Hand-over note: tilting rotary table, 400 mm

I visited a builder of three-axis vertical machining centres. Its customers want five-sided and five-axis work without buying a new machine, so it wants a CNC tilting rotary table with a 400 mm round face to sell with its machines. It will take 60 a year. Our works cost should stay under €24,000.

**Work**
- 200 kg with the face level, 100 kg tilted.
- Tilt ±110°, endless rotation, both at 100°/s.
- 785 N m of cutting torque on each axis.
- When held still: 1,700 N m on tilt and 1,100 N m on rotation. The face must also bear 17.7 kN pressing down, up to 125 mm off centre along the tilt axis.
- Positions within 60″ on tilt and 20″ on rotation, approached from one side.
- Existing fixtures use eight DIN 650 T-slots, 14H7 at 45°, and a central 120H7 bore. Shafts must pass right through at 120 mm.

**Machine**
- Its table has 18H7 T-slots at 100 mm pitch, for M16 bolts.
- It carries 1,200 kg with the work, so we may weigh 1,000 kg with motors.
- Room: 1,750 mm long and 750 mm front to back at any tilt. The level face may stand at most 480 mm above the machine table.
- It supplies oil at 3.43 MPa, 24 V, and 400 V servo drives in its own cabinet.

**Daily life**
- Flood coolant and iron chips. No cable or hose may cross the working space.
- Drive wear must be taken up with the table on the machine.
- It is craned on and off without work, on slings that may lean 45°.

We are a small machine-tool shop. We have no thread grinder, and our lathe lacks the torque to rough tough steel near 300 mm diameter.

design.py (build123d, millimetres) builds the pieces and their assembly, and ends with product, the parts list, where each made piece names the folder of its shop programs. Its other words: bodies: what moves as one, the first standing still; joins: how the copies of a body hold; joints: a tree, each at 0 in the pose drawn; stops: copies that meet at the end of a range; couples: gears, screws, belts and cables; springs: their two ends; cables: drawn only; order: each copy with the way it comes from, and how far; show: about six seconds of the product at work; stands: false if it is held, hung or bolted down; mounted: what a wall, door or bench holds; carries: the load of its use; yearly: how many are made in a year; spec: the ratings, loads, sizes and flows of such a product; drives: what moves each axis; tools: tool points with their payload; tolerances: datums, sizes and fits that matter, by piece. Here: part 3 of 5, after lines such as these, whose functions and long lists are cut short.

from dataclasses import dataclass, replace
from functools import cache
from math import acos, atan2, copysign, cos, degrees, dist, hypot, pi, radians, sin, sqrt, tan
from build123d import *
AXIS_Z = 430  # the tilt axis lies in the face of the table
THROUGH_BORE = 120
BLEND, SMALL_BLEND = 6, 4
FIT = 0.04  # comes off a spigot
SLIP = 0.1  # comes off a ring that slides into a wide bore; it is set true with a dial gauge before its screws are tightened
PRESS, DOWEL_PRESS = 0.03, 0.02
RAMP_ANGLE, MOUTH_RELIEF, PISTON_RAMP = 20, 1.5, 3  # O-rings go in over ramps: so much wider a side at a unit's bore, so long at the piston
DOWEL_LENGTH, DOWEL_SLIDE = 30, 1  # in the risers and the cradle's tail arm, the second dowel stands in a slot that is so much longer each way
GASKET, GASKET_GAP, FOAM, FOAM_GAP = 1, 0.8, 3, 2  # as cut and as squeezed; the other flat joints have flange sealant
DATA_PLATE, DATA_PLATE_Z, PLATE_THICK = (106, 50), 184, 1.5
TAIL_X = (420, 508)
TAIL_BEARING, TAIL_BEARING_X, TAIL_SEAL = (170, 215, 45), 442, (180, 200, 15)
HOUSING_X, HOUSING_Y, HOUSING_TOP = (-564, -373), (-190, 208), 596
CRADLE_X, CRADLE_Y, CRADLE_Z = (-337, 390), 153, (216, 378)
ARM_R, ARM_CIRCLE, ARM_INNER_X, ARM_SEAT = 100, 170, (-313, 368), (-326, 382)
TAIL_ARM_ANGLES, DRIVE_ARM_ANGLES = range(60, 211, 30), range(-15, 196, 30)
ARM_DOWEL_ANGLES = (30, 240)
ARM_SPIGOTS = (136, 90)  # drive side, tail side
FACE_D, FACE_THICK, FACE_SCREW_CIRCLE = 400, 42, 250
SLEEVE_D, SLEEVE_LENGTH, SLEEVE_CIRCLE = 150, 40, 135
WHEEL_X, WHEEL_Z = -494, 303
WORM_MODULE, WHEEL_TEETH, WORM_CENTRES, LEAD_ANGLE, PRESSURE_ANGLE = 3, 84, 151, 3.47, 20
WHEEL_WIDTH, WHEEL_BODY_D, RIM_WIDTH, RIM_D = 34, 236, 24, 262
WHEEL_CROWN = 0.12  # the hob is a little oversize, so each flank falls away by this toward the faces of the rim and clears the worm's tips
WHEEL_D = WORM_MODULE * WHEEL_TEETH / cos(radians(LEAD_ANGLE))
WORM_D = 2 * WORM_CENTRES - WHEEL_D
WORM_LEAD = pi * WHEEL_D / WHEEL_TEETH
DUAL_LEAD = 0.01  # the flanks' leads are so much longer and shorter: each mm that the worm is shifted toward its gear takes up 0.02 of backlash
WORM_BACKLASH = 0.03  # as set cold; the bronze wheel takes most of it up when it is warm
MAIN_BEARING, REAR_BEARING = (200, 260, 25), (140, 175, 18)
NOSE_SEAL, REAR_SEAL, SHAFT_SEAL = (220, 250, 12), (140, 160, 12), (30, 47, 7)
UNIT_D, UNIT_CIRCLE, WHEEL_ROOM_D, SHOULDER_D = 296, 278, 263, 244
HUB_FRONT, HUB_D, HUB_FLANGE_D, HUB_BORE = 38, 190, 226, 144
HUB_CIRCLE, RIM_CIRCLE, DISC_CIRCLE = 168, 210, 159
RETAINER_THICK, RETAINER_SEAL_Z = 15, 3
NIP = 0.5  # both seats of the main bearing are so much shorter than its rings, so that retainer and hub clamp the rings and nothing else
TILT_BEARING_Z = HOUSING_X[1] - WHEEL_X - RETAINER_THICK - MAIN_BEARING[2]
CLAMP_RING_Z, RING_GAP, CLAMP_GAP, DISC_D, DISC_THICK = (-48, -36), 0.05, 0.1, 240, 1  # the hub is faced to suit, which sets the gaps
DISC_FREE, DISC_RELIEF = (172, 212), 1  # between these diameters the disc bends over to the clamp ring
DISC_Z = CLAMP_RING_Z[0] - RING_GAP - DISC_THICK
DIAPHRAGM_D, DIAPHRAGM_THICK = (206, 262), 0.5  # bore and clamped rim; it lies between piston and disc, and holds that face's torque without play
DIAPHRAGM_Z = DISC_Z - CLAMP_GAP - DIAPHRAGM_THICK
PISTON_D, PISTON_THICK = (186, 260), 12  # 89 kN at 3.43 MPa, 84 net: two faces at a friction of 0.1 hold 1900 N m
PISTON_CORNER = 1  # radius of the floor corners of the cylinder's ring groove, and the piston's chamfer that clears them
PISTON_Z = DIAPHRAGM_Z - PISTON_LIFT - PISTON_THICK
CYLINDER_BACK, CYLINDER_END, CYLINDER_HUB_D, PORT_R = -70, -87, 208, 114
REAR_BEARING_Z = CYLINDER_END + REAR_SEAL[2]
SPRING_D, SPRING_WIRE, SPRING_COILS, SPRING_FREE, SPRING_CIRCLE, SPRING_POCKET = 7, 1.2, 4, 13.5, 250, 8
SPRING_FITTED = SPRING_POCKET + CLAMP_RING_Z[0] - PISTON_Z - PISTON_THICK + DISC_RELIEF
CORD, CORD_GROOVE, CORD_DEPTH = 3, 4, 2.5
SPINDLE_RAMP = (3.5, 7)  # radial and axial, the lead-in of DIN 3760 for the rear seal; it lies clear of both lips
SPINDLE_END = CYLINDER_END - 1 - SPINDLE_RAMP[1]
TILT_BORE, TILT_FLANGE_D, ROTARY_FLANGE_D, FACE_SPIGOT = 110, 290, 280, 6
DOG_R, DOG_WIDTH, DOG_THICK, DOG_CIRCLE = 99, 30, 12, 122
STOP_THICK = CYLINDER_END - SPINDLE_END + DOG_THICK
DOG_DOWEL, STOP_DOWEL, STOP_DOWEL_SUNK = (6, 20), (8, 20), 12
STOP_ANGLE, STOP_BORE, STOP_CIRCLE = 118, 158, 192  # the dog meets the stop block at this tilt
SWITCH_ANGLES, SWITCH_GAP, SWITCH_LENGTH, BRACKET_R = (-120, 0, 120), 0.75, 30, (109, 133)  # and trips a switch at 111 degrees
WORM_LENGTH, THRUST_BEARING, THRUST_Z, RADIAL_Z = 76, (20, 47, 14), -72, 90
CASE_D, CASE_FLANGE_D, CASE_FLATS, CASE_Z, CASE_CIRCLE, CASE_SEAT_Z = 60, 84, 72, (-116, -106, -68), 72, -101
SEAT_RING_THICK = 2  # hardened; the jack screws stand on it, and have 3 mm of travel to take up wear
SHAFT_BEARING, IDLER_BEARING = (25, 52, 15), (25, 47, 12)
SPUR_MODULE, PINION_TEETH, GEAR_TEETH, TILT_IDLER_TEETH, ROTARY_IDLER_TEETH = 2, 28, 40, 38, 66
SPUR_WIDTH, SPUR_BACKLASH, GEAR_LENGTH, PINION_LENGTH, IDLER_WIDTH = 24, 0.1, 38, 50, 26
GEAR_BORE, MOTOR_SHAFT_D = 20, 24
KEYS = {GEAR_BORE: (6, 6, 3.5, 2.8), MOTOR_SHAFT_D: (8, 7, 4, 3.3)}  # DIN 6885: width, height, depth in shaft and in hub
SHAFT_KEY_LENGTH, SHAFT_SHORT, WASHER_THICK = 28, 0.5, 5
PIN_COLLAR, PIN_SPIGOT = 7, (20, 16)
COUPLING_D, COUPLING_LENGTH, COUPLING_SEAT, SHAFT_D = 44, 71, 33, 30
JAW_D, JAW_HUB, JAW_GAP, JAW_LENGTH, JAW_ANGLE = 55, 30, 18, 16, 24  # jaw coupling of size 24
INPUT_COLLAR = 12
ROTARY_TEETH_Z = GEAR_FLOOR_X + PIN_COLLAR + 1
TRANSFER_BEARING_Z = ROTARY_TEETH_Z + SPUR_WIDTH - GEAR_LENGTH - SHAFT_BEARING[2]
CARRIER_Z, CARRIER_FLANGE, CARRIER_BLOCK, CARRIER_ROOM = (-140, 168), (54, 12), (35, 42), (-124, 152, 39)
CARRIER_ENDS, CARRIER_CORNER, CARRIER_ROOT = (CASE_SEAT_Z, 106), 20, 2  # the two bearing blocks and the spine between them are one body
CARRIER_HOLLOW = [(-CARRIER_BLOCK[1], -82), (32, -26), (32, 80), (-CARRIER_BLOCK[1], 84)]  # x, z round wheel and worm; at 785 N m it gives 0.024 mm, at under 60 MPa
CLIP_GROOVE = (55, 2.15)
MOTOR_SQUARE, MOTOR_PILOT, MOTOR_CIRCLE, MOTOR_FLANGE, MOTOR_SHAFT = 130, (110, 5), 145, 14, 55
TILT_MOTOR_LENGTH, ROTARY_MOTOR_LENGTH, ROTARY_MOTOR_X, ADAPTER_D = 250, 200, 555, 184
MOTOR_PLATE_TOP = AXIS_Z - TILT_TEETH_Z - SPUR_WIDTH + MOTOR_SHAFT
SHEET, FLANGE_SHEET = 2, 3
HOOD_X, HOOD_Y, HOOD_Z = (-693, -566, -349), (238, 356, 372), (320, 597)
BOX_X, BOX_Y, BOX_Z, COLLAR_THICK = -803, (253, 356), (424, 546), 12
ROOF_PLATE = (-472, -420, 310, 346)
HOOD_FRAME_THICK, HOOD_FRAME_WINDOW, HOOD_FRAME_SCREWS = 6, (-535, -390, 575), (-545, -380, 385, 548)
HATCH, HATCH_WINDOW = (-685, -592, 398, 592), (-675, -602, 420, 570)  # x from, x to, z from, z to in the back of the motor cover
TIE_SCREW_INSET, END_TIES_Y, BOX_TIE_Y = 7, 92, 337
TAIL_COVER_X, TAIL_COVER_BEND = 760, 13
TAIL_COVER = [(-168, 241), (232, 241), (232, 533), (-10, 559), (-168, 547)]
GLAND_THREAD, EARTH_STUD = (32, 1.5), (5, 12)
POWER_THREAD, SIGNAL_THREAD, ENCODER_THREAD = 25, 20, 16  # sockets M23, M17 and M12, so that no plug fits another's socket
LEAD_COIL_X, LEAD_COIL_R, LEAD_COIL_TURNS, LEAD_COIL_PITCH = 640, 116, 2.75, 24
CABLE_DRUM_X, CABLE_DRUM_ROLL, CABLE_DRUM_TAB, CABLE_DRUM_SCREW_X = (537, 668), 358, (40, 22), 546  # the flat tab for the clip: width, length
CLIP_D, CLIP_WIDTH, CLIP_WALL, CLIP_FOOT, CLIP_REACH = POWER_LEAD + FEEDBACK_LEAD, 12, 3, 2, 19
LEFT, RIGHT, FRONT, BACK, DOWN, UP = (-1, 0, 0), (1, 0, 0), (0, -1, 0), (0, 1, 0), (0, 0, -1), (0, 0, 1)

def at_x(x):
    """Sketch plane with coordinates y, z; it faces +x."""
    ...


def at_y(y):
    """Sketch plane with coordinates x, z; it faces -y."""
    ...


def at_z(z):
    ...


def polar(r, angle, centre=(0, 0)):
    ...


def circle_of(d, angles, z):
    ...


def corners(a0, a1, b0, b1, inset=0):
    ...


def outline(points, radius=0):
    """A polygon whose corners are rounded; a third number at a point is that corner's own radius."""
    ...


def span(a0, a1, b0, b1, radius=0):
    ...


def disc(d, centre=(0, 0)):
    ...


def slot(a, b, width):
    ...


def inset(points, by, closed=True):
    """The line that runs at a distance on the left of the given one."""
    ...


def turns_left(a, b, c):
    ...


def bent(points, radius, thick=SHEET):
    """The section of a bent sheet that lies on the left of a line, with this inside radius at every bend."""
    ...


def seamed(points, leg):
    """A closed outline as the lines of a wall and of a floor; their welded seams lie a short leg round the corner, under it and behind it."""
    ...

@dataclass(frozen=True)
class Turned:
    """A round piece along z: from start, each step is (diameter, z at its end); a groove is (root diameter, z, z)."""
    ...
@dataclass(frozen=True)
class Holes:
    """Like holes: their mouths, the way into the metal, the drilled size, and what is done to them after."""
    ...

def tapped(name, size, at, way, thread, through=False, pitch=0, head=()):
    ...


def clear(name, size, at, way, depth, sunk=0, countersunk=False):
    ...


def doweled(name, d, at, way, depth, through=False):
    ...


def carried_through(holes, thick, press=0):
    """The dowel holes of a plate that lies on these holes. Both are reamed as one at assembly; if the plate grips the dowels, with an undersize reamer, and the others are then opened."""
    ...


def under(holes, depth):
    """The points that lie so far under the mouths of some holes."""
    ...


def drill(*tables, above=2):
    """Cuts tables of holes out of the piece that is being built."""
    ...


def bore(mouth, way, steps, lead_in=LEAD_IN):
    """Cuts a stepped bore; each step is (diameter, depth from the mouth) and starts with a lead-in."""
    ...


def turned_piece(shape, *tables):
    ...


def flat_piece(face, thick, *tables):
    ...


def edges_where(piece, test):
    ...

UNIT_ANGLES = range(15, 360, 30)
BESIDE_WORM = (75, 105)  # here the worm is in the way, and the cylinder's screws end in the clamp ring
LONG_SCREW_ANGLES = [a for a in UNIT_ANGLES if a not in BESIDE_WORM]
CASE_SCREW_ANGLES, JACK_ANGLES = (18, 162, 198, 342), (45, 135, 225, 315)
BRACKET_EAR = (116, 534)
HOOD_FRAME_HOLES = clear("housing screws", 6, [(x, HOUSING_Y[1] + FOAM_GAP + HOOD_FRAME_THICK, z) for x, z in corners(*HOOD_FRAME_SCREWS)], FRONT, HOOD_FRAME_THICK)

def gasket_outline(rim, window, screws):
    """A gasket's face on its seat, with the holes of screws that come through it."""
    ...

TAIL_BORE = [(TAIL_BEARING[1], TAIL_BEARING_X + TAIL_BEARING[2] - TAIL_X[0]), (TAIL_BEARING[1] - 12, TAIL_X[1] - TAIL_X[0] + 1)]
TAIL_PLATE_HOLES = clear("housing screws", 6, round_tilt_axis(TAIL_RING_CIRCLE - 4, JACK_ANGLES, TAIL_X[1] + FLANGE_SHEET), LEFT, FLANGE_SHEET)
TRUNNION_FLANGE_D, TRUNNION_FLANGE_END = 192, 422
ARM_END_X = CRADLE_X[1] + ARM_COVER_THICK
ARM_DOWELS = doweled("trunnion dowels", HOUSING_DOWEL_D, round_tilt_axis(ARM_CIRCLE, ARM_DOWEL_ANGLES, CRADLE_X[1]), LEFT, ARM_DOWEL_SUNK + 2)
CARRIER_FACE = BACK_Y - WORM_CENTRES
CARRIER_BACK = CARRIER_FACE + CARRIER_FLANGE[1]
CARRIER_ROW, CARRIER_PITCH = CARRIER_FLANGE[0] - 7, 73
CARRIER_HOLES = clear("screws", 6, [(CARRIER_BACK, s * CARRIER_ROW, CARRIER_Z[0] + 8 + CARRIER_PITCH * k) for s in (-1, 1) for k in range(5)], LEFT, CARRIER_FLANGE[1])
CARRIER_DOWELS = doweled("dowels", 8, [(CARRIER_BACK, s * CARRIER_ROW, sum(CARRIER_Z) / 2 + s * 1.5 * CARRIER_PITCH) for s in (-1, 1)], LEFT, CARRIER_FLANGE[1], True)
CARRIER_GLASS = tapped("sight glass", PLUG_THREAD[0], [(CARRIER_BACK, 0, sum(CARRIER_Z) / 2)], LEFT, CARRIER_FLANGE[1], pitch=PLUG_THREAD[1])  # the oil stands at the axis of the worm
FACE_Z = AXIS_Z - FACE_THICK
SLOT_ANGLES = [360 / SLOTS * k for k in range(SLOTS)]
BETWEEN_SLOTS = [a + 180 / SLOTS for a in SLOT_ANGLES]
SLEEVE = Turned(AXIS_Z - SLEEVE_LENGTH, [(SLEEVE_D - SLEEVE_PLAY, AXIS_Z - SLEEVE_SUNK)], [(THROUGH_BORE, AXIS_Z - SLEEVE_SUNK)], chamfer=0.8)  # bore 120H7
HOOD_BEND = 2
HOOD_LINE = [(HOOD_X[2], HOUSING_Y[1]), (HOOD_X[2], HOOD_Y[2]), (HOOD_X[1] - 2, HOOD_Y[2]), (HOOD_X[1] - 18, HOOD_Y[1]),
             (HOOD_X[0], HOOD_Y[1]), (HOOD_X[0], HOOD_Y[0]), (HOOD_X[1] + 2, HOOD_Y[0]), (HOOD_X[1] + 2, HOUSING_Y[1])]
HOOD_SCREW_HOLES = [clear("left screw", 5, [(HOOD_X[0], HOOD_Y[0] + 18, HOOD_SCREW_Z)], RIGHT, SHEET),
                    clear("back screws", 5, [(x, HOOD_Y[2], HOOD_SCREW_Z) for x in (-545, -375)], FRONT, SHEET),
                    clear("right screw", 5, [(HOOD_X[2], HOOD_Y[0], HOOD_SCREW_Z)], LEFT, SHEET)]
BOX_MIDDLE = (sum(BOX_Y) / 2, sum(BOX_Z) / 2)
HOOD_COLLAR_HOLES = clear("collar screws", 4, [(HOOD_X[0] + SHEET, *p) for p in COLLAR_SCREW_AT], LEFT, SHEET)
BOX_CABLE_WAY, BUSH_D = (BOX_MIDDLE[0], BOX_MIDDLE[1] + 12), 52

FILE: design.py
HOOD_CABLE_WAY = Holes("cable way", [(HOOD_X[0], *BOX_CABLE_WAY)], RIGHT, BUSH_D + 4, SHEET, True)
TERMINAL_Z, TERMINAL_PITCH = BOX_Z[1] - 11, 40
HOOD_TERMINAL_HOLES = clear("terminal strip", 4, [(HOOD_X[0] + SHEET, BOX_MIDDLE[0] + s * TERMINAL_PITCH / 2, TERMINAL_Z) for s in (-1, 1)], LEFT, SHEET)

HOOD_DRIVER_HOLES = Holes("ways to the frame's screws", [(x, HOOD_Y[2], z) for x, _, z in HOOD_FRAME_HOLES.at], FRONT, 14, SHEET, True)
HATCH_HOLES = clear("screws", 4, [(x, HOOD_Y[1] + GASKET_GAP + FLANGE_SHEET, z) for x, z in corners(*HATCH, 10)], FRONT, FLANGE_SHEET)
CLINCH_NUT = (5.4, 0.9, 7.9, 2)  # M4: shank and body, each across and long
HOOD_CLINCH_HOLES = Holes("clinch nuts", under(HATCH_HOLES, FLANGE_SHEET + GASKET_GAP + SHEET), BACK, CLINCH_NUT[0], SHEET, True)
HOOD_HOLES = [*HOOD_SCREW_HOLES, HOOD_COLLAR_HOLES, HOOD_CABLE_WAY, HOOD_TERMINAL_HOLES, HOOD_DRIVER_HOLES, HOOD_CLINCH_HOLES]


def hatch_window(y=HOOD_Y[1]):
    """Through it a hand reaches the plugs of the motor and of the terminal strip."""
    return at_y(y) * span(*HATCH_WINDOW, 8)


def make_motor_cover_wall():
    with BuildPart() as wall:
        extrude(at_z(HOOD_Z[0]) * bent(HOOD_LINE, HOOD_BEND), HOOD_Z[1] - SHEET - HOOD_Z[0])
        extrude(hatch_window(), SHEET, mode=Mode.SUBTRACT)
        drill(*HOOD_HOLES)
    return wall.part


def hatch_outline(y=HOOD_Y[1] + GASKET_GAP):
    return at_y(y) * span(*HATCH, 6)


def make_hatch():
    return flat_piece(hatch_outline(), -FLANGE_SHEET, HATCH_HOLES)


def hatch_gasket_outline():
    return gasket_outline(hatch_outline(HOOD_Y[1]), hatch_window(), HATCH_HOLES)


def make_hatch_gasket():
    return flat_piece(hatch_gasket_outline(), -GASKET)


def hood_frame_lines(y, gap):
    """The rim and the window of the arch with which the motor cover bears on the housing."""
    x0, x1, top = HOOD_FRAME_WINDOW
    rim = span(HOOD_LINE[-1][0] + SHEET + gap, HOOD_X[2] - SHEET - gap, MOTOR_PLATE_TOP, HOOD_Z[1] - SHEET - gap, 1)
    return at_y(y) * rim, at_y(y) * span(x0, x1, HOOD_Z[0], top, 10)


def motor_cover_frame_outline():
    rim, window = hood_frame_lines(HOUSING_Y[1] + FOAM_GAP, 0.1)
    return (rim - window).faces()[0]


def make_motor_cover_frame():
    return flat_piece(motor_cover_frame_outline(), -HOOD_FRAME_THICK, HOOD_FRAME_HOLES)


def cover_gasket_outline():
    return gasket_outline(*hood_frame_lines(HOUSING_Y[1] + FOAM_GAP, 0.5), HOOD_FRAME_HOLES)


def make_cover_gasket():
    return flat_piece(cover_gasket_outline(), FOAM)


def hood_plan(by, setback=0):
    """The plan of the motor cover, so far inside the outside of its wall, and set back from the housing."""
    first, *line, last = inset(HOOD_LINE, by, False)
    radii = [max(HOOD_BEND + SHEET - by, HOOD_BEND) if turns_left(*three) else HOOD_BEND + by for three in zip(HOOD_LINE, HOOD_LINE[1:], HOOD_LINE[2:])]
    return outline([(first[0], first[1] + setback), *((*p, r) for p, r in zip(line, radii)), (last[0], last[1] + setback)])


def motor_cover_roof_outline():
    return at_z(HOOD_Z[1] - SHEET) * hood_plan(SHEET / 2)


def make_motor_cover_roof():
    return flat_piece(motor_cover_roof_outline(), SHEET)


def roof_plate_outline():
    return at_z(HOOD_Z[1]) * span(*ROOF_PLATE, 6)


def make_roof_plate():
    return flat_piece(roof_plate_outline(), PLATE_THICK)


BOX = corners(*BOX_Y, *BOX_Z)
BOX_WALL_X = (BOX_X + SHEET, HOOD_X[0] - GASKET_GAP)
COLLAR_X = BOX_WALL_X[1] - COLLAR_THICK
BOX_WALL_LINE, BOX_FLOOR_LINE = seamed(BOX, 16)
BOX_SCREW_X = COLLAR_X + COLLAR_THICK / 2
BOX_SCREW_HOLES = [clear("front screws", 4, [(BOX_SCREW_X, BOX_Y[0], BOX_MIDDLE[1] + s * 42) for s in (-1, 1)], BACK, SHEET),
                   clear("top screws", 4, [(BOX_SCREW_X, BOX_MIDDLE[0] + s * 34, BOX_Z[1]) for s in (-1, 1)], DOWN, SHEET)]
BOX_TIE_HOLE = clear("tie screw", 5, [(BOX_X + TIE_SCREW_INSET, BOX_TIE_Y, BOX_Z[0])], UP, SHEET)
BOX_EARTH_HOLE = Holes("earth stud", [(-730, BOX_Y[1], 518)], FRONT, EARTH_STUD[0], SHEET, True)


def socket_hole(size, x, y, z):
    return Holes("socket", [(x, y, z)], FRONT, size + 0.5, SHEET, True)


BOX_SOCKET_HOLES = [socket_hole(size, x, BOX_Y[1], z) for size, x, z in ((SIGNAL_THREAD, -772, 450), (ENCODER_THREAD, -738, 478), (POWER_THREAD, -772, 506))]


def make_connector_box_wall():
    return flat_piece(at_x(BOX_WALL_X[0]) * bent(BOX_WALL_LINE, HOOD_BEND), BOX_WALL_X[1] - BOX_WALL_X[0], *BOX_SCREW_HOLES)


def make_connector_box_floor():
    return flat_piece(at_x(BOX_WALL_X[0]) * bent(BOX_FLOOR_LINE, HOOD_BEND), BOX_WALL_X[1] - BOX_WALL_X[0], *BOX_SOCKET_HOLES, BOX_EARTH_HOLE, BOX_TIE_HOLE)


def connector_box_lid_outline():
    return at_x(BOX_X) * outline(inset(BOX, SHEET / 2), HOOD_BEND + SHEET / 2)


def make_connector_box_lid():
    return flat_piece(connector_box_lid_outline(), SHEET)


COLLAR_FACE_HOLES = [tapped(h.name, 4, under(h, SHEET + GASKET_GAP), LEFT, COLLAR_THICK, True) for h in (HOOD_COLLAR_HOLES, HOOD_TERMINAL_HOLES)]
COLLAR_EDGE_HOLES = [tapped(h.name, 4, under(h, SHEET), h.way, 8) for h in BOX_SCREW_HOLES]


def box_collar_outline():
    (y0, y1), (z0, z1) = BOX_Y, BOX_Z
    rim = span(y0 + SHEET, y1 - SHEET - 0.5, z0 + SHEET + 0.5, z1 - SHEET, HOOD_BEND + 2)
    return at_x(COLLAR_X) * (rim - disc(BUSH_D, BOX_CABLE_WAY)).faces()[0]


def make_box_collar():
    return flat_piece(box_collar_outline(), COLLAR_THICK, *COLLAR_FACE_HOLES, *COLLAR_EDGE_HOLES)


def box_gasket_outline():
    seat = at_x(BOX_WALL_X[1])
    screws = replace(HOOD_COLLAR_HOLES, at=HOOD_COLLAR_HOLES.at + HOOD_TERMINAL_HOLES.at)
    return gasket_outline(seat * outline(BOX, HOOD_BEND + SHEET), seat * disc(HOOD_CABLE_WAY.d, BOX_CABLE_WAY), screws)


def make_box_gasket():
    return flat_piece(box_gasket_outline(), GASKET)


TAIL_WALL_X = (TAIL_X[1] + FLANGE_SHEET, TAIL_COVER_X - SHEET)
TAIL_WALL_LINE, TAIL_FLOOR_LINE = seamed(TAIL_COVER, 40)
TAIL_SOCKET_HOLES = [socket_hole(size, x, TAIL_COVER[1][0], 290) for size, x in ((POWER_THREAD, 620), (ENCODER_THREAD, 690))]
TAIL_EARTH_HOLE = replace(BOX_EARTH_HOLE, at=[(570, TAIL_COVER[1][0], 320)])
TAIL_CLIP_HOLE = clear("clip", 5, [(LEAD_COIL_X - LEAD_COIL_TURNS * LEAD_COIL_PITCH + CLIP_REACH, 0, TAIL_COVER[0][1] + SHEET)], DOWN, SHEET)
TAIL_FRAME_THICK, TAIL_FRAME_X = 6, TAIL_WALL_X[1] - FOAM_GAP
TAIL_LID_AT = inset(TAIL_COVER, 13)
TAIL_LID_HOLES = clear("screws", 4, [(TAIL_COVER_X, *p) for p in TAIL_LID_AT + [tuple((a + b) / 2 for a, b in zip(TAIL_LID_AT[k - 1], TAIL_LID_AT[k])) for k in (0, 1, 2)]], LEFT, SHEET)
TAIL_FRAME_HOLES = tapped("lid screws", 4, under(TAIL_LID_HOLES, SHEET + FOAM_GAP), LEFT, TAIL_FRAME_THICK, True)


def make_tail_cover_wall():
    return flat_piece(at_x(TAIL_WALL_X[0]) * bent(TAIL_WALL_LINE, TAIL_COVER_BEND), TAIL_WALL_X[1] - TAIL_WALL_X[0])


def make_tail_cover_floor():
    return flat_piece(at_x(TAIL_WALL_X[0]) * bent(TAIL_FLOOR_LINE, TAIL_COVER_BEND), TAIL_WALL_X[1] - TAIL_WALL_X[0], *TAIL_SOCKET_HOLES, TAIL_EARTH_HOLE, TAIL_CLIP_HOLE)


def tail_cover_plate_outline():
    rim = outline(inset(TAIL_COVER, SHEET / 2), TAIL_COVER_BEND + SHEET / 2)
    return at_x(TAIL_X[1]) * (rim - disc(TAIL_BORE[1][0] - 10, (0, AXIS_Z))).faces()[0]


def make_tail_cover_plate():
    return flat_piece(tail_cover_plate_outline(), FLANGE_SHEET, TAIL_PLATE_HOLES)


def tail_frame_lines(x, gap):
    """The rim and the window of what lies inside the wall."""
    return at_x(x) * outline(inset(TAIL_COVER, SHEET + gap), TAIL_COVER_BEND), at_x(x) * outline(inset(TAIL_COVER, 22), 10)


def tail_cover_frame_outline():
    rim, window = tail_frame_lines(TAIL_FRAME_X - TAIL_FRAME_THICK, 0.1)
    return (rim - window).faces()[0]


def make_tail_cover_frame():
    return flat_piece(tail_cover_frame_outline(), TAIL_FRAME_THICK, TAIL_FRAME_HOLES)


def lid_gasket_outline():
    return gasket_outline(*tail_frame_lines(TAIL_FRAME_X, 1), TAIL_LID_HOLES)


def make_lid_gasket():
    return flat_piece(lid_gasket_outline(), FOAM)


def tail_cover_lid_outline():
    return at_x(TAIL_WALL_X[1]) * outline(TAIL_COVER, TAIL_COVER_BEND + SHEET)


def make_tail_cover_lid():
    return flat_piece(tail_cover_lid_outline(), SHEET, TAIL_LID_HOLES)


# ---------------------------------------------------------------- spindle unit: spindle, worm wheel and disc clamp

HUB_BACK = DISC_Z + DISC_THICK
HUB_HOLES = clear("spindle screws", 10, circle_of(HUB_CIRCLE, range(15, 360, 60), HUB_BACK), UP, HUB_FRONT - HUB_BACK, 56)
HUB_DOWELS = doweled("dowels", 10, circle_of(HUB_CIRCLE, (45, 225), HUB_FRONT), DOWN, DOWEL_LENGTH / 2 + 2)
HUB_DOWEL_HOLES = replace(HUB_HOLES, name="dowels", at=under(HUB_DOWELS, HUB_HOLES.depth), d=HUB_DOWELS.d, reamed=True)  # open at the back, for the reamer
SPINDLE_HUB_HOLES = [tapped("hub screws", 10, under(HUB_HOLES, HUB_HOLES.depth + NIP), UP, 18), replace(HUB_DOWELS, at=under(HUB_DOWELS, -NIP), way=UP)]
SPINDLE_STEPS = [(REAR_BEARING[0], REAR_BEARING_Z + REAR_BEARING[2]), (HUB_BORE - FIT, HUB_FRONT + NIP)]
SPINDLE_SEATS = (REAR_BEARING[0], HUB_BORE - FIT, MAIN_BEARING[0], NOSE_SEAL[0])  # ground

ROTARY_NOSE = HUB_FRONT + MAIN_BEARING[2]
ROTARY_SPINDLE_FACE = FACE_Z + FACE_SPIGOT - WHEEL_Z
ROTARY_SPINDLE = Turned(SPINDLE_END, [*SPINDLE_STEPS, (MAIN_BEARING[0], ROTARY_NOSE), (NOSE_SEAL[0], ROTARY_NOSE + RETAINER_THICK + 1), (ROTARY_FLANGE_D - SLIP, ROTARY_SPINDLE_FACE)],
                        [(THROUGH_BORE, SLEEVE.start - WHEEL_Z), (SLEEVE_D, ROTARY_SPINDLE_FACE)], chamfer=0.8, ramp=SPINDLE_RAMP)
ROTARY_SPINDLE_HOLES = [
    tapped("faceplate screws", 10, circle_of(FACE_SCREW_CIRCLE, BETWEEN_SLOTS, ROTARY_SPINDLE_FACE), DOWN, ROTARY_SPINDLE_FACE - ROTARY_SPINDLE.outside[-2][1], True),
    tapped("sleeve screws", 4, circle_of(SLEEVE_CIRCLE, SLOT_ANGLES, SLEEVE.start - WHEEL_Z), DOWN, 10), *SPINDLE_HUB_HOLES]


def make_rotary_spindle():
    return turned_piece(ROTARY_SPINDLE, *ROTARY_SPINDLE_HOLES)


TILT_NOSE = TILT_BEARING_Z + MAIN_BEARING[2]
TILT_SPINDLE_FACE = CRADLE_X[0] - WHEEL_X
TILT_SPINDLE = Turned(SPINDLE_END, [*SPINDLE_STEPS, (MAIN_BEARING[0], TILT_NOSE), (NOSE_SEAL[0], TILT_NOSE + RETAINER_THICK + 4), (TILT_FLANGE_D, TILT_SPINDLE_FACE - 9),
                                    (NOSE_SEAL[1], TILT_SPINDLE_FACE), (ARM_SPIGOTS[0] - SLIP, TILT_SPINDLE_FACE + 5)],
                      [(TILT_BORE, HUB_FRONT), (THROUGH_BORE, TILT_SPINDLE_FACE + 5)], chamfer=0.8, ramp=SPINDLE_RAMP)
DOG_HOLES = clear("screws", 5, circle_of(DOG_CIRCLE, range(0, 360, 60), SPINDLE_END - DOG_THICK), UP, DOG_THICK)
DOG_DOWELS = doweled("dog dowels", DOG_DOWEL[0], circle_of(DOG_CIRCLE, (30, 150, 210, 330), SPINDLE_END), UP, STOP_DOWEL_SUNK + 2)
DOG_PLATE_HOLES = [DOG_HOLES, carried_through(DOG_DOWELS, DOG_THICK, DOWEL_PRESS)]
TILT_SPINDLE_HOLES = [tapped("cradle screws", 10, circle_of(ARM_CIRCLE, [a + 90 for a in DRIVE_ARM_ANGLES], TILT_SPINDLE_FACE), DOWN, 22),
                      tapped("dog plate", 5, under(DOG_HOLES, DOG_THICK), UP, 12), DOG_DOWELS,
                      *SPINDLE_HUB_HOLES]


def make_tilt_spindle():
    return turned_piece(TILT_SPINDLE, *TILT_SPINDLE_HOLES)


SPACER = Turned(HUB_FRONT, [(HUB_FLANGE_D, TILT_BEARING_Z)], [(MAIN_BEARING[0] + 2 * SLIP, TILT_BEARING_Z)])


def make_bearing_spacer():
    return turned_piece(SPACER)


def cord_groove(root, z):
    return [(root, z - CORD_GROOVE / 2, z + CORD_GROOVE / 2)]


UNIT_SEAL_BORE = UNIT_D - 2 * CORD_DEPTH
RETAINER = Turned(0, [(UNIT_D - SLIP, RETAINER_THICK)], [(SHOULDER_D, RETAINER_THICK - NOSE_SEAL[2]), (NOSE_SEAL[1], RETAINER_THICK)], cord_groove(UNIT_SEAL_BORE, RETAINER_SEAL_Z), chamfer=0.4)
RETAINER_HOLES = clear("screws", 8, circle_of(UNIT_CIRCLE, UNIT_ANGLES, RETAINER_THICK), DOWN, RETAINER_THICK, 9)


def make_bearing_retainer():
    return turned_piece(RETAINER, RETAINER_HOLES)


HUB = Turned(HUB_BACK, [(DISC_FREE[0], HUB_BACK + DISC_RELIEF), (HUB_D - SLIP, WHEEL_WIDTH / 2), (HUB_FLANGE_D, HUB_FRONT)], [(HUB_BORE, HUB_FRONT)], chamfer=0.6)
WHEEL_HOLES = clear("hub screws", 8, circle_of(RIM_CIRCLE, range(0, 360, 30), -WHEEL_WIDTH / 2), UP, WHEEL_WIDTH)
DISC_HOLES = clear("hub screws", 8, circle_of(DISC_CIRCLE, range(0, 360, 30), DISC_Z), UP, DISC_THICK)
HUB_TAPS = [tapped("disc screws", 8, under(DISC_HOLES, DISC_THICK), UP, 14), tapped("wheel screws", 8, under(WHEEL_HOLES, WHEEL_WIDTH), UP, HUB_FRONT - WHEEL_WIDTH / 2, True)]


def make_wheel_hub():
    return turned_piece(HUB, HUB_HOLES, HUB_DOWEL_HOLES, *HUB_TAPS)


def half_tooth(module, teeth, thinner, r):
    """Half the angle that an involute tooth takes up at a radius; it is so much thinner than half the pitch on the pitch circle."""
    pitch = module * teeth / 2
    roll = acos(min(pitch * cos(radians(PRESSURE_ANGLE)) / r, 1))
    return 90 / teeth - degrees(thinner / 2 / pitch - tan(radians(PRESSURE_ANGLE)) + tan(roll) - roll) - PRESSURE_ANGLE


def gear_outline(module, teeth, backlash):
    """Involute teeth, the first of them on the x axis."""
    root, tip = module * (teeth / 2 - 1.25), module * (teeth / 2 + 1)
    halves = [(r, half_tooth(module, teeth, backlash, r)) for r in (root + (tip - root) * k / 6 for k in range(7))]
    edges = []
    for middle in (360 / teeth * k for k in range(teeth)):
        rising, falling = ([Vector(polar(r, middle + side * half)) for r, half in halves[::-side]] for side in (-1, 1))
        edges += [Edge.make_spline(rising), Edge.make_three_point_arc(rising[-1], polar(tip, middle), falling[0]), Edge.make_spline(falling),
                  Edge.make_three_point_arc(falling[-1], polar(root, middle + 180 / teeth), polar(root, middle + 360 / teeth - halves[0][1]))]
    return Face(Wire(edges))


WHEEL_BLANK = Turned(-WHEEL_WIDTH / 2, [(WHEEL_BODY_D, -RIM_WIDTH / 2), (RIM_D, RIM_WIDTH / 2), (WHEEL_BODY_D, WHEEL_WIDTH / 2)], [(HUB_D, WHEEL_WIDTH / 2)], chamfer=0.4)
HOB_R = WORM_D / 2 + 1.25 * WORM_MODULE  # the hob is shaped like the worm and sunk in radially, so the teeth wrap round the worm and bear along lines
THROAT_D = WHEEL_D + 2 * WORM_MODULE


def cut_bore(blank):
    """Cuts the bore of a blank out of the gear that is being built."""
    revolve(Plane.XZ * outline([(0, blank.start), *blank.line(True), (0, blank.end)]), Axis.Z, mode=Mode.SUBTRACT)


def hob_rise(z):
    """How much further out the hob leaves the teeth, so far from the middle of the rim."""
    return HOB_R - sqrt(HOB_R ** 2 - z ** 2)


def crowning(z):
    """How much a flank of the wheel has fallen away, so far from the middle of the rim."""
    return WHEEL_CROWN * abs(z) / (RIM_WIDTH / 2)


def tooth_gap(z):
    """The section of a gap between two teeth of the worm wheel."""
    rise, twist = hob_rise(z), degrees(2 * z * tan(radians(LEAD_ANGLE)) / WHEEL_D)
    radii = [WHEEL_D / 2 + rise + WORM_MODULE * height for height in (-1.25, -0.65, 0, 0.6, 1.2)]
    thinner = 2 * (crowning(z) - rise * tan(radians(PRESSURE_ANGLE)))
    halves = [(r, 180 / WHEEL_TEETH - half_tooth(WHEEL_D / WHEEL_TEETH, WHEEL_TEETH, thinner, r)) for r in radii]
    rising, falling = ([Vector(*polar(r, twist + side * half), z) for r, half in halves[::-side]] for side in (-1, 1))
    return Face(Wire([Edge.make_spline(rising), Edge.make_line(rising[-1], falling[0]), Edge.make_spline(falling), Edge.make_line(falling[-1], rising[0])]))


def make_worm_wheel():
    with BuildPart() as gap:
        loft([tooth_gap((RIM_WIDTH + 1) * k / 12) for k in range(-6, 7)])
    with BuildPart() as wheel:
        revolve(WHEEL_BLANK.section() - Plane.XZ * disc(2 * HOB_R, (THROAT_D / 2 + HOB_R, 0)), Axis.Z)
        drill(WHEEL_HOLES)
        with PolarLocations(0, WHEEL_TEETH, 180 / WHEEL_TEETH):
            add(gap.part, mode=Mode.SUBTRACT, clean=False)
    return wheel.part


RING_RIM_Z = DIAPHRAGM_Z + DIAPHRAGM_THICK
RING_THICK = CLAMP_RING_Z[1] - RING_RIM_Z
CLAMP_RING = Turned(RING_RIM_Z, [(UNIT_D - SLIP, CLAMP_RING_Z[1])], [(DIAPHRAGM_D[1], CLAMP_RING_Z[0]), (DISC_FREE[1], CLAMP_RING_Z[1])])
SPRING_POCKETS = Holes("spring pockets", circle_of(SPRING_CIRCLE, range(0, 360, 30), CLAMP_RING_Z[0]), UP, SPRING_D + 1, SPRING_POCKET)
CLAMP_RING_HOLES = [clear("cylinder screws", 8, circle_of(UNIT_CIRCLE, LONG_SCREW_ANGLES, RING_RIM_Z), UP, RING_THICK),
                    tapped("short screws", 8, circle_of(UNIT_CIRCLE, BESIDE_WORM, RING_RIM_Z), UP, RING_THICK, True)]


def make_clamp_ring():
    return turned_piece(CLAMP_RING, *CLAMP_RING_HOLES, SPRING_POCKETS)


DIAPHRAGM_HOLES = [clear("cylinder screws", 8, circle_of(UNIT_CIRCLE, UNIT_ANGLES, DIAPHRAGM_Z), UP, DIAPHRAGM_THICK),
                   Holes("springs", under(SPRING_POCKETS, DIAPHRAGM_Z - CLAMP_RING_Z[0]), UP, SPRING_POCKETS.d, DIAPHRAGM_THICK, True)]


def diaphragm_outline():
    return at_z(DIAPHRAGM_Z) * (disc(UNIT_D - 0.6) - disc(DIAPHRAGM_D[0])).faces()[0]


def make_clamp_diaphragm():
    return flat_piece(diaphragm_outline(), DIAPHRAGM_THICK, *DIAPHRAGM_HOLES)


def clamp_disc_outline():
    return at_z(DISC_Z) * (disc(DISC_D) - disc(HUB_BORE + 1)).faces()[0]


def make_clamp_disc():
    return flat_piece(clamp_disc_outline(), DISC_THICK, DISC_HOLES)


def make_piston_spring():
    return turned_piece(Turned(0, [(SPRING_D, SPRING_FITTED)], [(SPRING_D - 2 * SPRING_WIRE, SPRING_FITTED)], chamfer=0))


PISTON_FACE, PISTON_SEAL_Z, CYLINDER_SEAL_Z = PISTON_Z + PISTON_THICK, PISTON_Z + 4, DIAPHRAGM_Z - 5
PISTON_SEAL_BORES = (PISTON_D[0] + 2 * CORD_DEPTH - 2 * CORD, PISTON_D[1] - 2 * CORD_DEPTH)
PISTON = Turned(PISTON_Z, [(PISTON_D[1] - SLIP, PISTON_FACE - DISC_RELIEF), (DISC_D, PISTON_FACE)], [(PISTON_D[0] + SLIP, PISTON_FACE - DISC_RELIEF), (DISC_FREE[1], PISTON_FACE)],
                cord_groove(PISTON_SEAL_BORES[1], PISTON_SEAL_Z), cord_groove(PISTON_SEAL_BORES[0] + 2 * CORD, PISTON_SEAL_Z), chamfer=PISTON_CORNER)


def make_clamp_piston():
    return turned_piece(PISTON)


CYLINDER_MOUTH = DIAPHRAGM_Z - 1
PISTON_RAMPS = [((d / 2 + side * PISTON_RAMP * tan(radians(RAMP_ANGLE)), z), (d / 2, z - PISTON_RAMP))  # radius and z at the top and the foot of each
                for d, side, z in zip(PISTON_D, (-1, 1), (CYLINDER_MOUTH, DIAPHRAGM_Z))]
CYLINDER = Turned(CYLINDER_END, [(CYLINDER_HUB_D, CYLINDER_BACK), (UNIT_D - SLIP, DIAPHRAGM_Z)],
                  [(REAR_SEAL[1], REAR_BEARING_Z), (REAR_BEARING[1], CYLINDER_MOUTH), (PISTON_D[1], DIAPHRAGM_Z)], cord_groove(UNIT_SEAL_BORE, CYLINDER_SEAL_Z))
CYLINDER_HOLES = clear("screws", 8, circle_of(UNIT_CIRCLE, UNIT_ANGLES, CYLINDER_BACK), UP, DIAPHRAGM_Z - CYLINDER_BACK, 9)
CYLINDER_PORT = tapped("oil port", 10, [(PORT_R, 0, CYLINDER_BACK)], UP, PISTON_Z - CYLINDER_BACK, True, 1)  # M10 x 1
STOP_HOLES = clear("screws", 8, circle_of(STOP_CIRCLE, (-43, -15, 15, 43), CYLINDER_END - STOP_THICK), UP, STOP_THICK)
STOP_DOWELS = doweled("stop dowels", STOP_DOWEL[0], circle_of(STOP_CIRCLE, (-29, 29), CYLINDER_END), UP, STOP_DOWEL_SUNK + 2)
STOP_BLOCK_HOLES = [STOP_HOLES, carried_through(STOP_DOWELS, STOP_THICK, DOWEL_PRESS)]
CYLINDER_STOP_HOLES = [tapped("stop block", 8, under(STOP_HOLES, STOP_THICK), UP, 15), STOP_DOWELS]


def make_clamp_cylinder():
    with BuildPart() as cylinder:
        revolve(CYLINDER.section(), Axis.Z)
        nose, bore_wall = ([(top[0], DIAPHRAGM_Z + 1), top, foot, (foot[0], PISTON_Z)] for top, foot in PISTON_RAMPS)
        revolve(Plane.XZ * outline(nose + bore_wall[::-1]), Axis.Z, mode=Mode.SUBTRACT)
        fillet(edges_where(cylinder, lambda p: abs(p.Z - PISTON_Z) < 0.01), PISTON_CORNER)
        drill(CYLINDER_HOLES, CYLINDER_PORT, *CYLINDER_STOP_HOLES, above=0.3)
    return cylinder.part


def dog_outline():
    finger = span(-2 * DOG_R, 0, -DOG_WIDTH / 2, DOG_WIDTH / 2) & disc(2 * DOG_R)
    ring = disc(REAR_BEARING[0] + 12) + finger - disc(TILT_BORE)
    return at_z(SPINDLE_END - DOG_THICK) * ring.faces()[0]


def make_dog_plate():
    return flat_piece(dog_outline(), DOG_THICK, *DOG_PLATE_HOLES)


def stop_block_outline():
    """An arc under the spindle; the side of the dog lands flat on either end."""
    dogs = [span(-2 * DOG_R, 0, -DOG_WIDTH / 2, DOG_WIDTH / 2).rotate(Axis.Z, side * STOP_ANGLE) for side in (-1, 1)]
    return at_z(CYLINDER_END - STOP_THICK) * (disc(CYLINDER_HUB_D) - disc(STOP_BORE) - dogs).faces().sort_by(Axis.X)[-1]


def make_stop_block():
    return flat_piece(stop_block_outline(), STOP_THICK, *STOP_BLOCK_HOLES)


# The switch bracket lies on the housing's end; its z points away from it and its x upward
BRACKET_AT = Plane((HOUSING_X[0], 0, AXIS_Z), x_dir=UP, z_dir=LEFT).location
SWITCH_Z = HOUSING_X[0] - WHEEL_X - SPINDLE_END + DOG_THICK / 2 + 1
TAB_WIDTH, TAB_HEIGHT, TAB_ROOT = 20, SWITCH_Z + 10, BRACKET_R[0] + 2 * FLANGE_SHEET
BRACKET_SCREWS = clear("screws", 6, [(BRACKET_EAR[1] - AXIS_Z, s * BRACKET_EAR[0], FLANGE_SHEET) for s in (-1, 1)], DOWN, FLANGE_SHEET)
SWITCH_HOLES = [Holes("switch", [(*polar(BRACKET_R[0], a), SWITCH_Z)], (*polar(1, a), 0), 8.4, FLANGE_SHEET, True) for a in SWITCH_ANGLES]


def bracket_outline():
    """A horseshoe with two ears, as far as it stays flat."""
    end = SWITCH_ANGLES[-1] + 8
    shoe = disc(2 * BRACKET_R[1]) - disc(2 * TAB_ROOT + 4) - outline([(0, 0), polar(300, end), polar(300, -end)])
    ears = [slot(polar(BRACKET_R[1] - 9, degrees(atan2(y, x))), (x, y), 16) for x, y, _ in BRACKET_SCREWS.at]
    roots = [span(TAB_ROOT, TAB_ROOT + 6, -TAB_WIDTH / 2, TAB_WIDTH / 2).rotate(Axis.Z, a) for a in SWITCH_ANGLES]
    return (shoe + ears + roots).faces()[0]


def make_switch_bracket():
    tab = Plane.XZ * bent([(BRACKET_R[0], TAB_HEIGHT), (BRACKET_R[0], 0), (TAB_ROOT + 1, 0)], FLANGE_SHEET, FLANGE_SHEET)
    with BuildPart() as bracket:
        extrude(bracket_outline(), FLANGE_SHEET)
        for angle in SWITCH_ANGLES:
            extrude(tab.rotate(Axis.Z, angle), TAB_WIDTH / 2, both=True)
        drill(BRACKET_SCREWS, *SWITCH_HOLES)
    return bracket.part


# ---------------------------------------------------------------- worms in oil and spur gears in grease

NOSE_D = 32  # what bears on the inner ring of a 6205 or 6005
THRUST_END = THRUST_Z - 2 * THRUST_BEARING[2]

LOCK_THREAD, RING_NUT_THREAD = (20, 1), (50, 1.5)
WORM_ROOT_D, WORM_TIP_D, WORM_NECK_D = WORM_D - 2.4 * WORM_MODULE, WORM_D + 2 * WORM_MODULE, 38
STUB_Z = RADIAL_Z + SHAFT_BEARING[2]
STUB_END = STUB_Z + GEAR_LENGTH - SHAFT_SHORT
WORM = Turned(THRUST_END - 10, [(THRUST_BEARING[0], THRUST_Z), (SHAFT_D, THRUST_Z + 10), (WORM_NECK_D, -WORM_LENGTH / 2), (WORM_TIP_D, WORM_LENGTH / 2),
                                (WORM_NECK_D, RADIAL_Z - 14), (SHAFT_D, RADIAL_Z), (SHAFT_BEARING[0], STUB_Z), (GEAR_BORE - FIT / 2, STUB_END)],
              grooves=[(LOCK_THREAD[0] - 1.6, THRUST_END - 1.5, THRUST_END + 0.5)], coned=WORM_TIP_D)


def end_tap(z, way):
    return tapped("end screw", 6, [(0, 0, z)], way, 17)


def keyseat(d, z):
    """A DIN 6885 seat on the side of +x of a shaft, with its middle at z; the sketch lies on its floor."""
    width, _, depth, _ = KEYS[d]
    reach = (SHAFT_KEY_LENGTH - width) / 2
    return at_x(d / 2 - depth) * slot((0, z - reach), (0, z + reach), width)


def keyway_depth(d):
    return d / 2 + KEYS[d][3]


def cut_keyway(d, z0, z1):
    extrude(at_z(z0) * span(0, keyway_depth(d), -KEYS[d][0] / 2, KEYS[d][0] / 2), z1 - z0, mode=Mode.SUBTRACT)


def worm_flank(side):
    """Lead and angle of the flank on one side of the groove. Both flanks have the base pitch of the wheel."""
    return WORM_LEAD * (1 + side * DUAL_LEAD), acos(cos(radians(PRESSURE_ANGLE)) / (1 + side * DUAL_LEAD))


def flank_z(side, d, turn=0):
    """Where that flank lies at a diameter, on the side of the wheel, so many turns from the middle of the worm."""
    (lead, angle), mean, r = worm_flank(side), radians(PRESSURE_ANGLE), WHEEL_D / 2
    half_groove = ((WORM_LEAD / 4 + WORM_BACKLASH / 2 + r * (angle - mean)) * cos(mean) - r * (sin(angle) - sin(mean))) / cos(angle)
    return turn * lead + side * (half_groove + (d - WORM_D) / 2 * tan(angle))


WORM_KEYS = [(GEAR_BORE, STUB_END - 18)]
WORM_END_TAP = end_tap(STUB_END, DOWN)


def worm_groove(turn):
    """One turn of the groove, which widens toward the gear."""
    ends = [Plane.XZ * outline([(-d / 2, flank_z(side, d, k)) for d, side in ((WORM_ROOT_D, -1), (WORM_ROOT_D, 1), (WORM_TIP_D + 1, 1), (WORM_TIP_D + 1, -1))]) for k in (turn, turn + 1)]
    return Solid.sweep_multi(ends, Edge.make_helix(WORM_LEAD, WORM_LEAD, WORM_D / 2, (0, 0, turn * WORM_LEAD)).rotate(Axis.Z, 180), is_frenet=True)


def make_worm():  # 45 HRC right through before it is cut; in place of thread grinding the flanks are hard turned last, on the ground seats
    turns = int(WORM_LENGTH / 2 / WORM_LEAD) + 1
    with BuildPart() as worm:
        revolve(WORM.section(), Axis.Z)
        for turn in range(-turns, turns):
            add(worm_groove(turn), mode=Mode.SUBTRACT, clean=False)
        extrude([keyseat(*key) for key in WORM_KEYS], 8, mode=Mode.SUBTRACT, clean=False)
        drill(WORM_END_TAP)
    return worm.part


CASE_FLANGE = CASE_Z[1] - CASE_Z[0]
CASE = Turned(CASE_Z[0], [(CASE_FLANGE_D, CASE_Z[1]), (CASE_D - FIT, CASE_Z[2])], [(RING_NUT_THREAD[0], THRUST_END - 1), (THRUST_BEARING[1], THRUST_Z), (THRUST_BEARING[1] - 7, CASE_Z[2])],
              inner_grooves=[(RING_NUT_THREAD[0] + 0.5, THRUST_END - 4, THRUST_END - 1)], chamfer=0.7)
CASE_HOLES = clear("cap screws", 6, circle_of(CASE_CIRCLE, CASE_SCREW_ANGLES, CASE_Z[0]), UP, CASE_FLANGE)
CASE_JACKS = tapped("jack screws", 8, circle_of(CASE_CIRCLE, JACK_ANGLES, CASE_Z[0]), UP, CASE_FLANGE, True)


def make_bearing_case():
    with BuildPart() as case:
        revolve(CASE.section(), Axis.Z)
        extrude(at_z(CASE_Z[0]) * span(-CASE_FLANGE_D, CASE_FLANGE_D, -CASE_FLATS / 2, CASE_FLATS / 2), CASE_Z[2] - CASE_Z[0], mode=Mode.INTERSECT)
        drill(CASE_HOLES, CASE_JACKS)
    return case.part


SEAT_RING_Z = CASE_SEAT_Z - SEAT_RING_THICK
SEAT_RING_HOLES = clear("cap screws", 6, circle_of(CASE_CIRCLE, CASE_SCREW_ANGLES, SEAT_RING_Z), UP, SEAT_RING_THICK)


def seat_ring_outline():
    return at_z(SEAT_RING_Z) * ((disc(CASE_FLANGE_D) & span(-CASE_FLANGE_D, CASE_FLANGE_D, -CASE_FLATS / 2, CASE_FLATS / 2)) - disc(CASE_D + 0.6)).faces()[0]


def make_seat_ring():
    return flat_piece(seat_ring_outline(), SEAT_RING_THICK, SEAT_RING_HOLES)


RING_NUT = Turned(CASE_Z[0] + 1, [(RING_NUT_THREAD[0], THRUST_END - 3), (THRUST_BEARING[1] - 1, THRUST_END)], [(THRUST_BEARING[1] - 11, THRUST_END)], chamfer=1)
SPANNER_HOLES = Holes("pin spanner", circle_of(42, (0, 90, 180, 270), RING_NUT.start), UP, 3, 5)


def make_ring_nut():
    return turned_piece(RING_NUT, SPANNER_HOLES)


IDLER_SEAT = IDLER_BEARING[1] - 0.02  # 47N7: the outer rings turn


def tip_d(teeth):
    return SPUR_MODULE * (teeth + 2)


def idler_blank(teeth):
    web = (IDLER_BEARING[2], IDLER_WIDTH - IDLER_BEARING[2])
    return Turned(0, [(tip_d(teeth), IDLER_WIDTH)], [(IDLER_SEAT, web[0]), (IDLER_BEARING[1] - 6, web[1]), (IDLER_SEAT, IDLER_WIDTH)], chamfer=0.3)


GEAR_BLANK = Turned(0, [(tip_d(GEAR_TEETH), SPUR_WIDTH), (44, GEAR_LENGTH - 4), (NOSE_D, GEAR_LENGTH)], [(GEAR_BORE, GEAR_LENGTH)], chamfer=0.3)
PINION_BLANK = Turned(0, [(tip_d(PINION_TEETH), SPUR_WIDTH), (42, PINION_LENGTH - 4), (NOSE_D, PINION_LENGTH)], [(MOTOR_SHAFT_D, PINION_LENGTH)], chamfer=0.3)


def spur_gear(blank, teeth, keyed=0):
    with BuildPart() as gear:
        extrude(gear_outline(SPUR_MODULE, teeth, SPUR_BACKLASH / 2), blank.outside[0][1])
        if keyed:
            revolve(blank.section() & Plane.XZ * span(0, blank.outside[1][0] / 2, 0, blank.end), Axis.Z)
            cut_keyway(keyed, 0, blank.end)
        cut_bore(blank)
    return gear.part


def make_driven_gear():
    return spur_gear(GEAR_BLANK, GEAR_TEETH, GEAR_BORE)


def make_pinion():
    return spur_gear(PINION_BLANK, PINION_TEETH, MOTOR_SHAFT_D)


def make_tilt_idler():
    return spur_gear(idler_blank(TILT_IDLER_TEETH), TILT_IDLER_TEETH)


def make_rotary_idler():
    return spur_gear(idler_blank(ROTARY_IDLER_TEETH), ROTARY_IDLER_TEETH)


IDLER_PIN = Turned(-PIN_SPIGOT[1], [(PIN_SPIGOT[0] + PRESS, 0), (NOSE_D, PIN_COLLAR), (IDLER_BEARING[0], PIN_COLLAR + IDLER_WIDTH)])
IDLER_PIN_TAP = end_tap(IDLER_PIN.end, DOWN)


def make_idler_pin():
    return turned_piece(IDLER_PIN, IDLER_PIN_TAP)


END_WASHER = Turned(0, [(NOSE_D, WASHER_THICK)])
END_WASHER_HOLE = clear("screw", 6, [(0, 0, WASHER_THICK)], DOWN, WASHER_THICK, countersunk=True)


def make_end_washer():
    return turned_piece(END_WASHER, END_WASHER_HOLE)


COUPLING_MIDDLE = (COUPLING_SEAT, COUPLING_LENGTH - COUPLING_SEAT)
COUPLING = Turned(0, [(NOSE_D, 3), (COUPLING_D, COUPLING_LENGTH)], [(GEAR_BORE, COUPLING_MIDDLE[0]), (MOTOR_SHAFT_D, COUPLING_LENGTH)], inner_grooves=[(NOSE_D + 1, *COUPLING_MIDDLE)])
COUPLING_SCREW = tapped("set screw", 6, [(COUPLING_D / 2, 0, COUPLING_LENGTH - COUPLING_SEAT / 2)], LEFT, COUPLING_D / 2 - keyway_depth(MOTOR_SHAFT_D), True)


def make_coupling():
    with BuildPart() as coupling:
        revolve(COUPLING.section(), Axis.Z)
        cut_keyway(GEAR_BORE, 0, COUPLING_MIDDLE[0])
        cut_keyway(MOTOR_SHAFT_D, COUPLING_MIDDLE[1], COUPLING_LENGTH)
        drill(COUPLING_SCREW)
    return coupling.part


def keyed_shaft(shape, keys, tap):
    with BuildPart() as shaft:
        revolve(shape.section(), Axis.Z)
        extrude([keyseat(*key) for key in keys], 8, mode=Mode.SUBTRACT)
        drill(tap)
    return shaft.part


WORM_COUPLING_Z = STUB_END - COUPLING_SEAT
TRANSFER_STUB = TRANSFER_BEARING_Z + SHAFT_BEARING[2]
TRANSFER_SHAFT = Turned(WORM_COUPLING_Z + COUPLING_MIDDLE[1], [(MOTOR_SHAFT_D - FIT / 2, WORM_COUPLING_Z + COUPLING_LENGTH), (SHAFT_D, TRANSFER_BEARING_Z),
                                                              (SHAFT_BEARING[0], TRANSFER_STUB), (GEAR_BORE - FIT / 2, TRANSFER_STUB + GEAR_LENGTH - SHAFT_SHORT)])
TRANSFER_KEYS = [(GEAR_BORE, TRANSFER_SHAFT.end - 18), (MOTOR_SHAFT_D, TRANSFER_SHAFT.start + COUPLING_SEAT / 2)]
TRANSFER_TAP = end_tap(TRANSFER_SHAFT.end, DOWN)


def make_transfer_shaft():
    return keyed_shaft(TRANSFER_SHAFT, TRANSFER_KEYS, TRANSFER_TAP)


INPUT_BEARINGS_Z = (ROTARY_TEETH_Z + PINION_LENGTH, ROTARY_TEETH_Z + PINION_LENGTH + SHAFT_BEARING[2] + INPUT_COLLAR)
INPUT_SHOULDER = INPUT_BEARINGS_Z[1] + SHAFT_BEARING[2]
JAW_Z = ROTARY_MOTOR_X - MOTOR_SHAFT + 4 - JAW_GAP  # where the jaws of the shaft's hub start
INPUT_SHAFT = Turned(ROTARY_TEETH_Z + SHAFT_SHORT, [(MOTOR_SHAFT_D - FIT / 2, INPUT_BEARINGS_Z[0] + SHAFT_SHORT), (SHAFT_BEARING[0], INPUT_BEARINGS_Z[1] - INPUT_COLLAR),
                                                    (NOSE_D, INPUT_BEARINGS_Z[1]), (SHAFT_BEARING[0], JAW_Z - JAW_HUB), (GEAR_BORE + FIT / 2, JAW_Z + 2)])
INPUT_KEYS = [(GEAR_BORE, JAW_Z - JAW_HUB / 2), (MOTOR_SHAFT_D, INPUT_SHAFT.start + 20)]
INPUT_TAP = end_tap(INPUT_SHAFT.start, UP)


def make_input_shaft():
    return keyed_shaft(INPUT_SHAFT, INPUT_KEYS, INPUT_TAP)


CARRIER_BORES = [(CASE_D, CARRIER_HOLLOW[1][1] - CARRIER_ENDS[0]), (SHAFT_BEARING[1], CARRIER_ENDS[1] - CARRIER_HOLLOW[2][1] + 2)]  # diameter, depth from its end
CARRIER_TAPS = replace(tapped("bearing case", 6, circle_of(CASE_CIRCLE, CASE_SCREW_ANGLES, CASE_SEAT_Z), UP, 21), depth=32)
CARRIER_GLASS_WAY = Holes("way to the sight glass", CARRIER_GLASS.at, LEFT, 16, CARRIER_BACK - CARRIER_HOLLOW[1][0], True)


def carrier_plan():
    return span(-CARRIER_BLOCK[0], CARRIER_BLOCK[0], *CARRIER_ENDS, 3)


def carrier_air():
    """What stays as cast: the hollow round wheel and worm, and the two corners that pass under the main bearing."""
    (half, reach), (first, *spine, last), far = CARRIER_BLOCK, CARRIER_HOLLOW, 12
    start, end = (tuple(Vector(p) + (Vector(p) - Vector(before)).normalized() * far)[:2] for p, before in zip((first, last), spine))
    corner = [(CARRIER_CORNER + far - reach, half + far), (-reach - far, half + far), (-reach - far, half - CARRIER_CORNER - far)]
    with BuildPart() as air:
        extrude(at_y(0) * outline([start, *((*p, BLEND) for p in spine), end]), half + far, both=True)
        extrude([at_z(CARRIER_Z[0]) * outline([(x, side * y) for x, y in corner]) for side in (-1, 1)], CARRIER_Z[1] - CARRIER_Z[0])
    return air.part


def make_worm_carrier():
    with BuildPart() as carrier:
        extrude(at_x(CARRIER_FACE) * span(-CARRIER_FLANGE[0], CARRIER_FLANGE[0], *CARRIER_Z, 8), CARRIER_FLANGE[1])
        extrude(at_x(CARRIER_FACE) * carrier_plan(), -CARRIER_FACE - CARRIER_BLOCK[1])
        fillet(edges_where(carrier, lambda p: abs(p.X - CARRIER_FACE) < 0.01 and abs(p.Y) < CARRIER_ROW and CARRIER_Z[0] + 8 < p.Z < CARRIER_Z[1] - 8), CARRIER_ROOT)
        add(carrier_air(), mode=Mode.SUBTRACT)
        for z, way, step in zip(CARRIER_ENDS, (UP, DOWN), CARRIER_BORES):
            bore((0, 0, z), way, [step], 0.5)
        drill(CARRIER_HOLES, CARRIER_DOWELS, CARRIER_GLASS, CARRIER_GLASS_WAY, CARRIER_TAPS)
    return carrier.part


TRUNNION_END = TAIL_BEARING_X + TAIL_BEARING[2]
TRUNNION = Turned(CRADLE_X[1] - 4, [(ARM_SPIGOTS[1] - FIT, ARM_END_X), (TRUNNION_FLANGE_D, TRUNNION_FLANGE_END), (TAIL_SEAL[0], TAIL_BEARING_X), (TAIL_BEARING[0], TRUNNION_END)],
                  [(64, INPUT_BEARINGS_Z[0] - 8), (SHAFT_BEARING[1], INPUT_SHOULDER), (SHAFT_BEARING[1] - 6, INPUT_SHOULDER + 4), (THROUGH_BORE, TRUNNION_END)],
                  inner_grooves=[(CLIP_GROOVE[0], INPUT_BEARINGS_Z[0] - CLIP_GROOVE[1], INPUT_BEARINGS_Z[0])], chamfer=0.8)
ADAPTER = Turned(TRUNNION_END - 5, [(THROUGH_BORE - FIT, TRUNNION_END), (ADAPTER_D, ROTARY_MOTOR_X)], [(100, ROTARY_MOTOR_X - MOTOR_PILOT[1] - 1), (MOTOR_PILOT[0], ROTARY_MOTOR_X)])
ADAPTER_HOLES = clear("trunnion screws", 8, circle_of(MOTOR_CIRCLE, BETWEEN_SLOTS, ROTARY_MOTOR_X), DOWN, ROTARY_MOTOR_X - TRUNNION_END, 39)
ADAPTER_TAPS = tapped("motor screws", 8, circle_of(MOTOR_CIRCLE, JACK_ANGLES, ROTARY_MOTOR_X), DOWN, 16)
TRUNNION_HOLES = [tapped("arm screws", 10, circle_of(ARM_CIRCLE, TAIL_ARM_ANGLES, ARM_END_X), UP, 17), tapped("adapter screws", 8, under(ADAPTER_HOLES, ADAPTER_HOLES.depth), DOWN, 18),
                  replace(ARM_DOWELS, at=circle_of(ARM_CIRCLE, ARM_DOWEL_ANGLES, ARM_END_X), way=UP)]


def make_trunnion():
    return turned_piece(TRUNNION, *TRUNNION_HOLES)


CABLE_DRUM_HOLES = [clear("drum screw", 5, circle_of(ADAPTER_D + 2 * SHEET, [a], CABLE_DRUM_SCREW_X), (*polar(-1, a), 0), SHEET) for a in JACK_ANGLES]
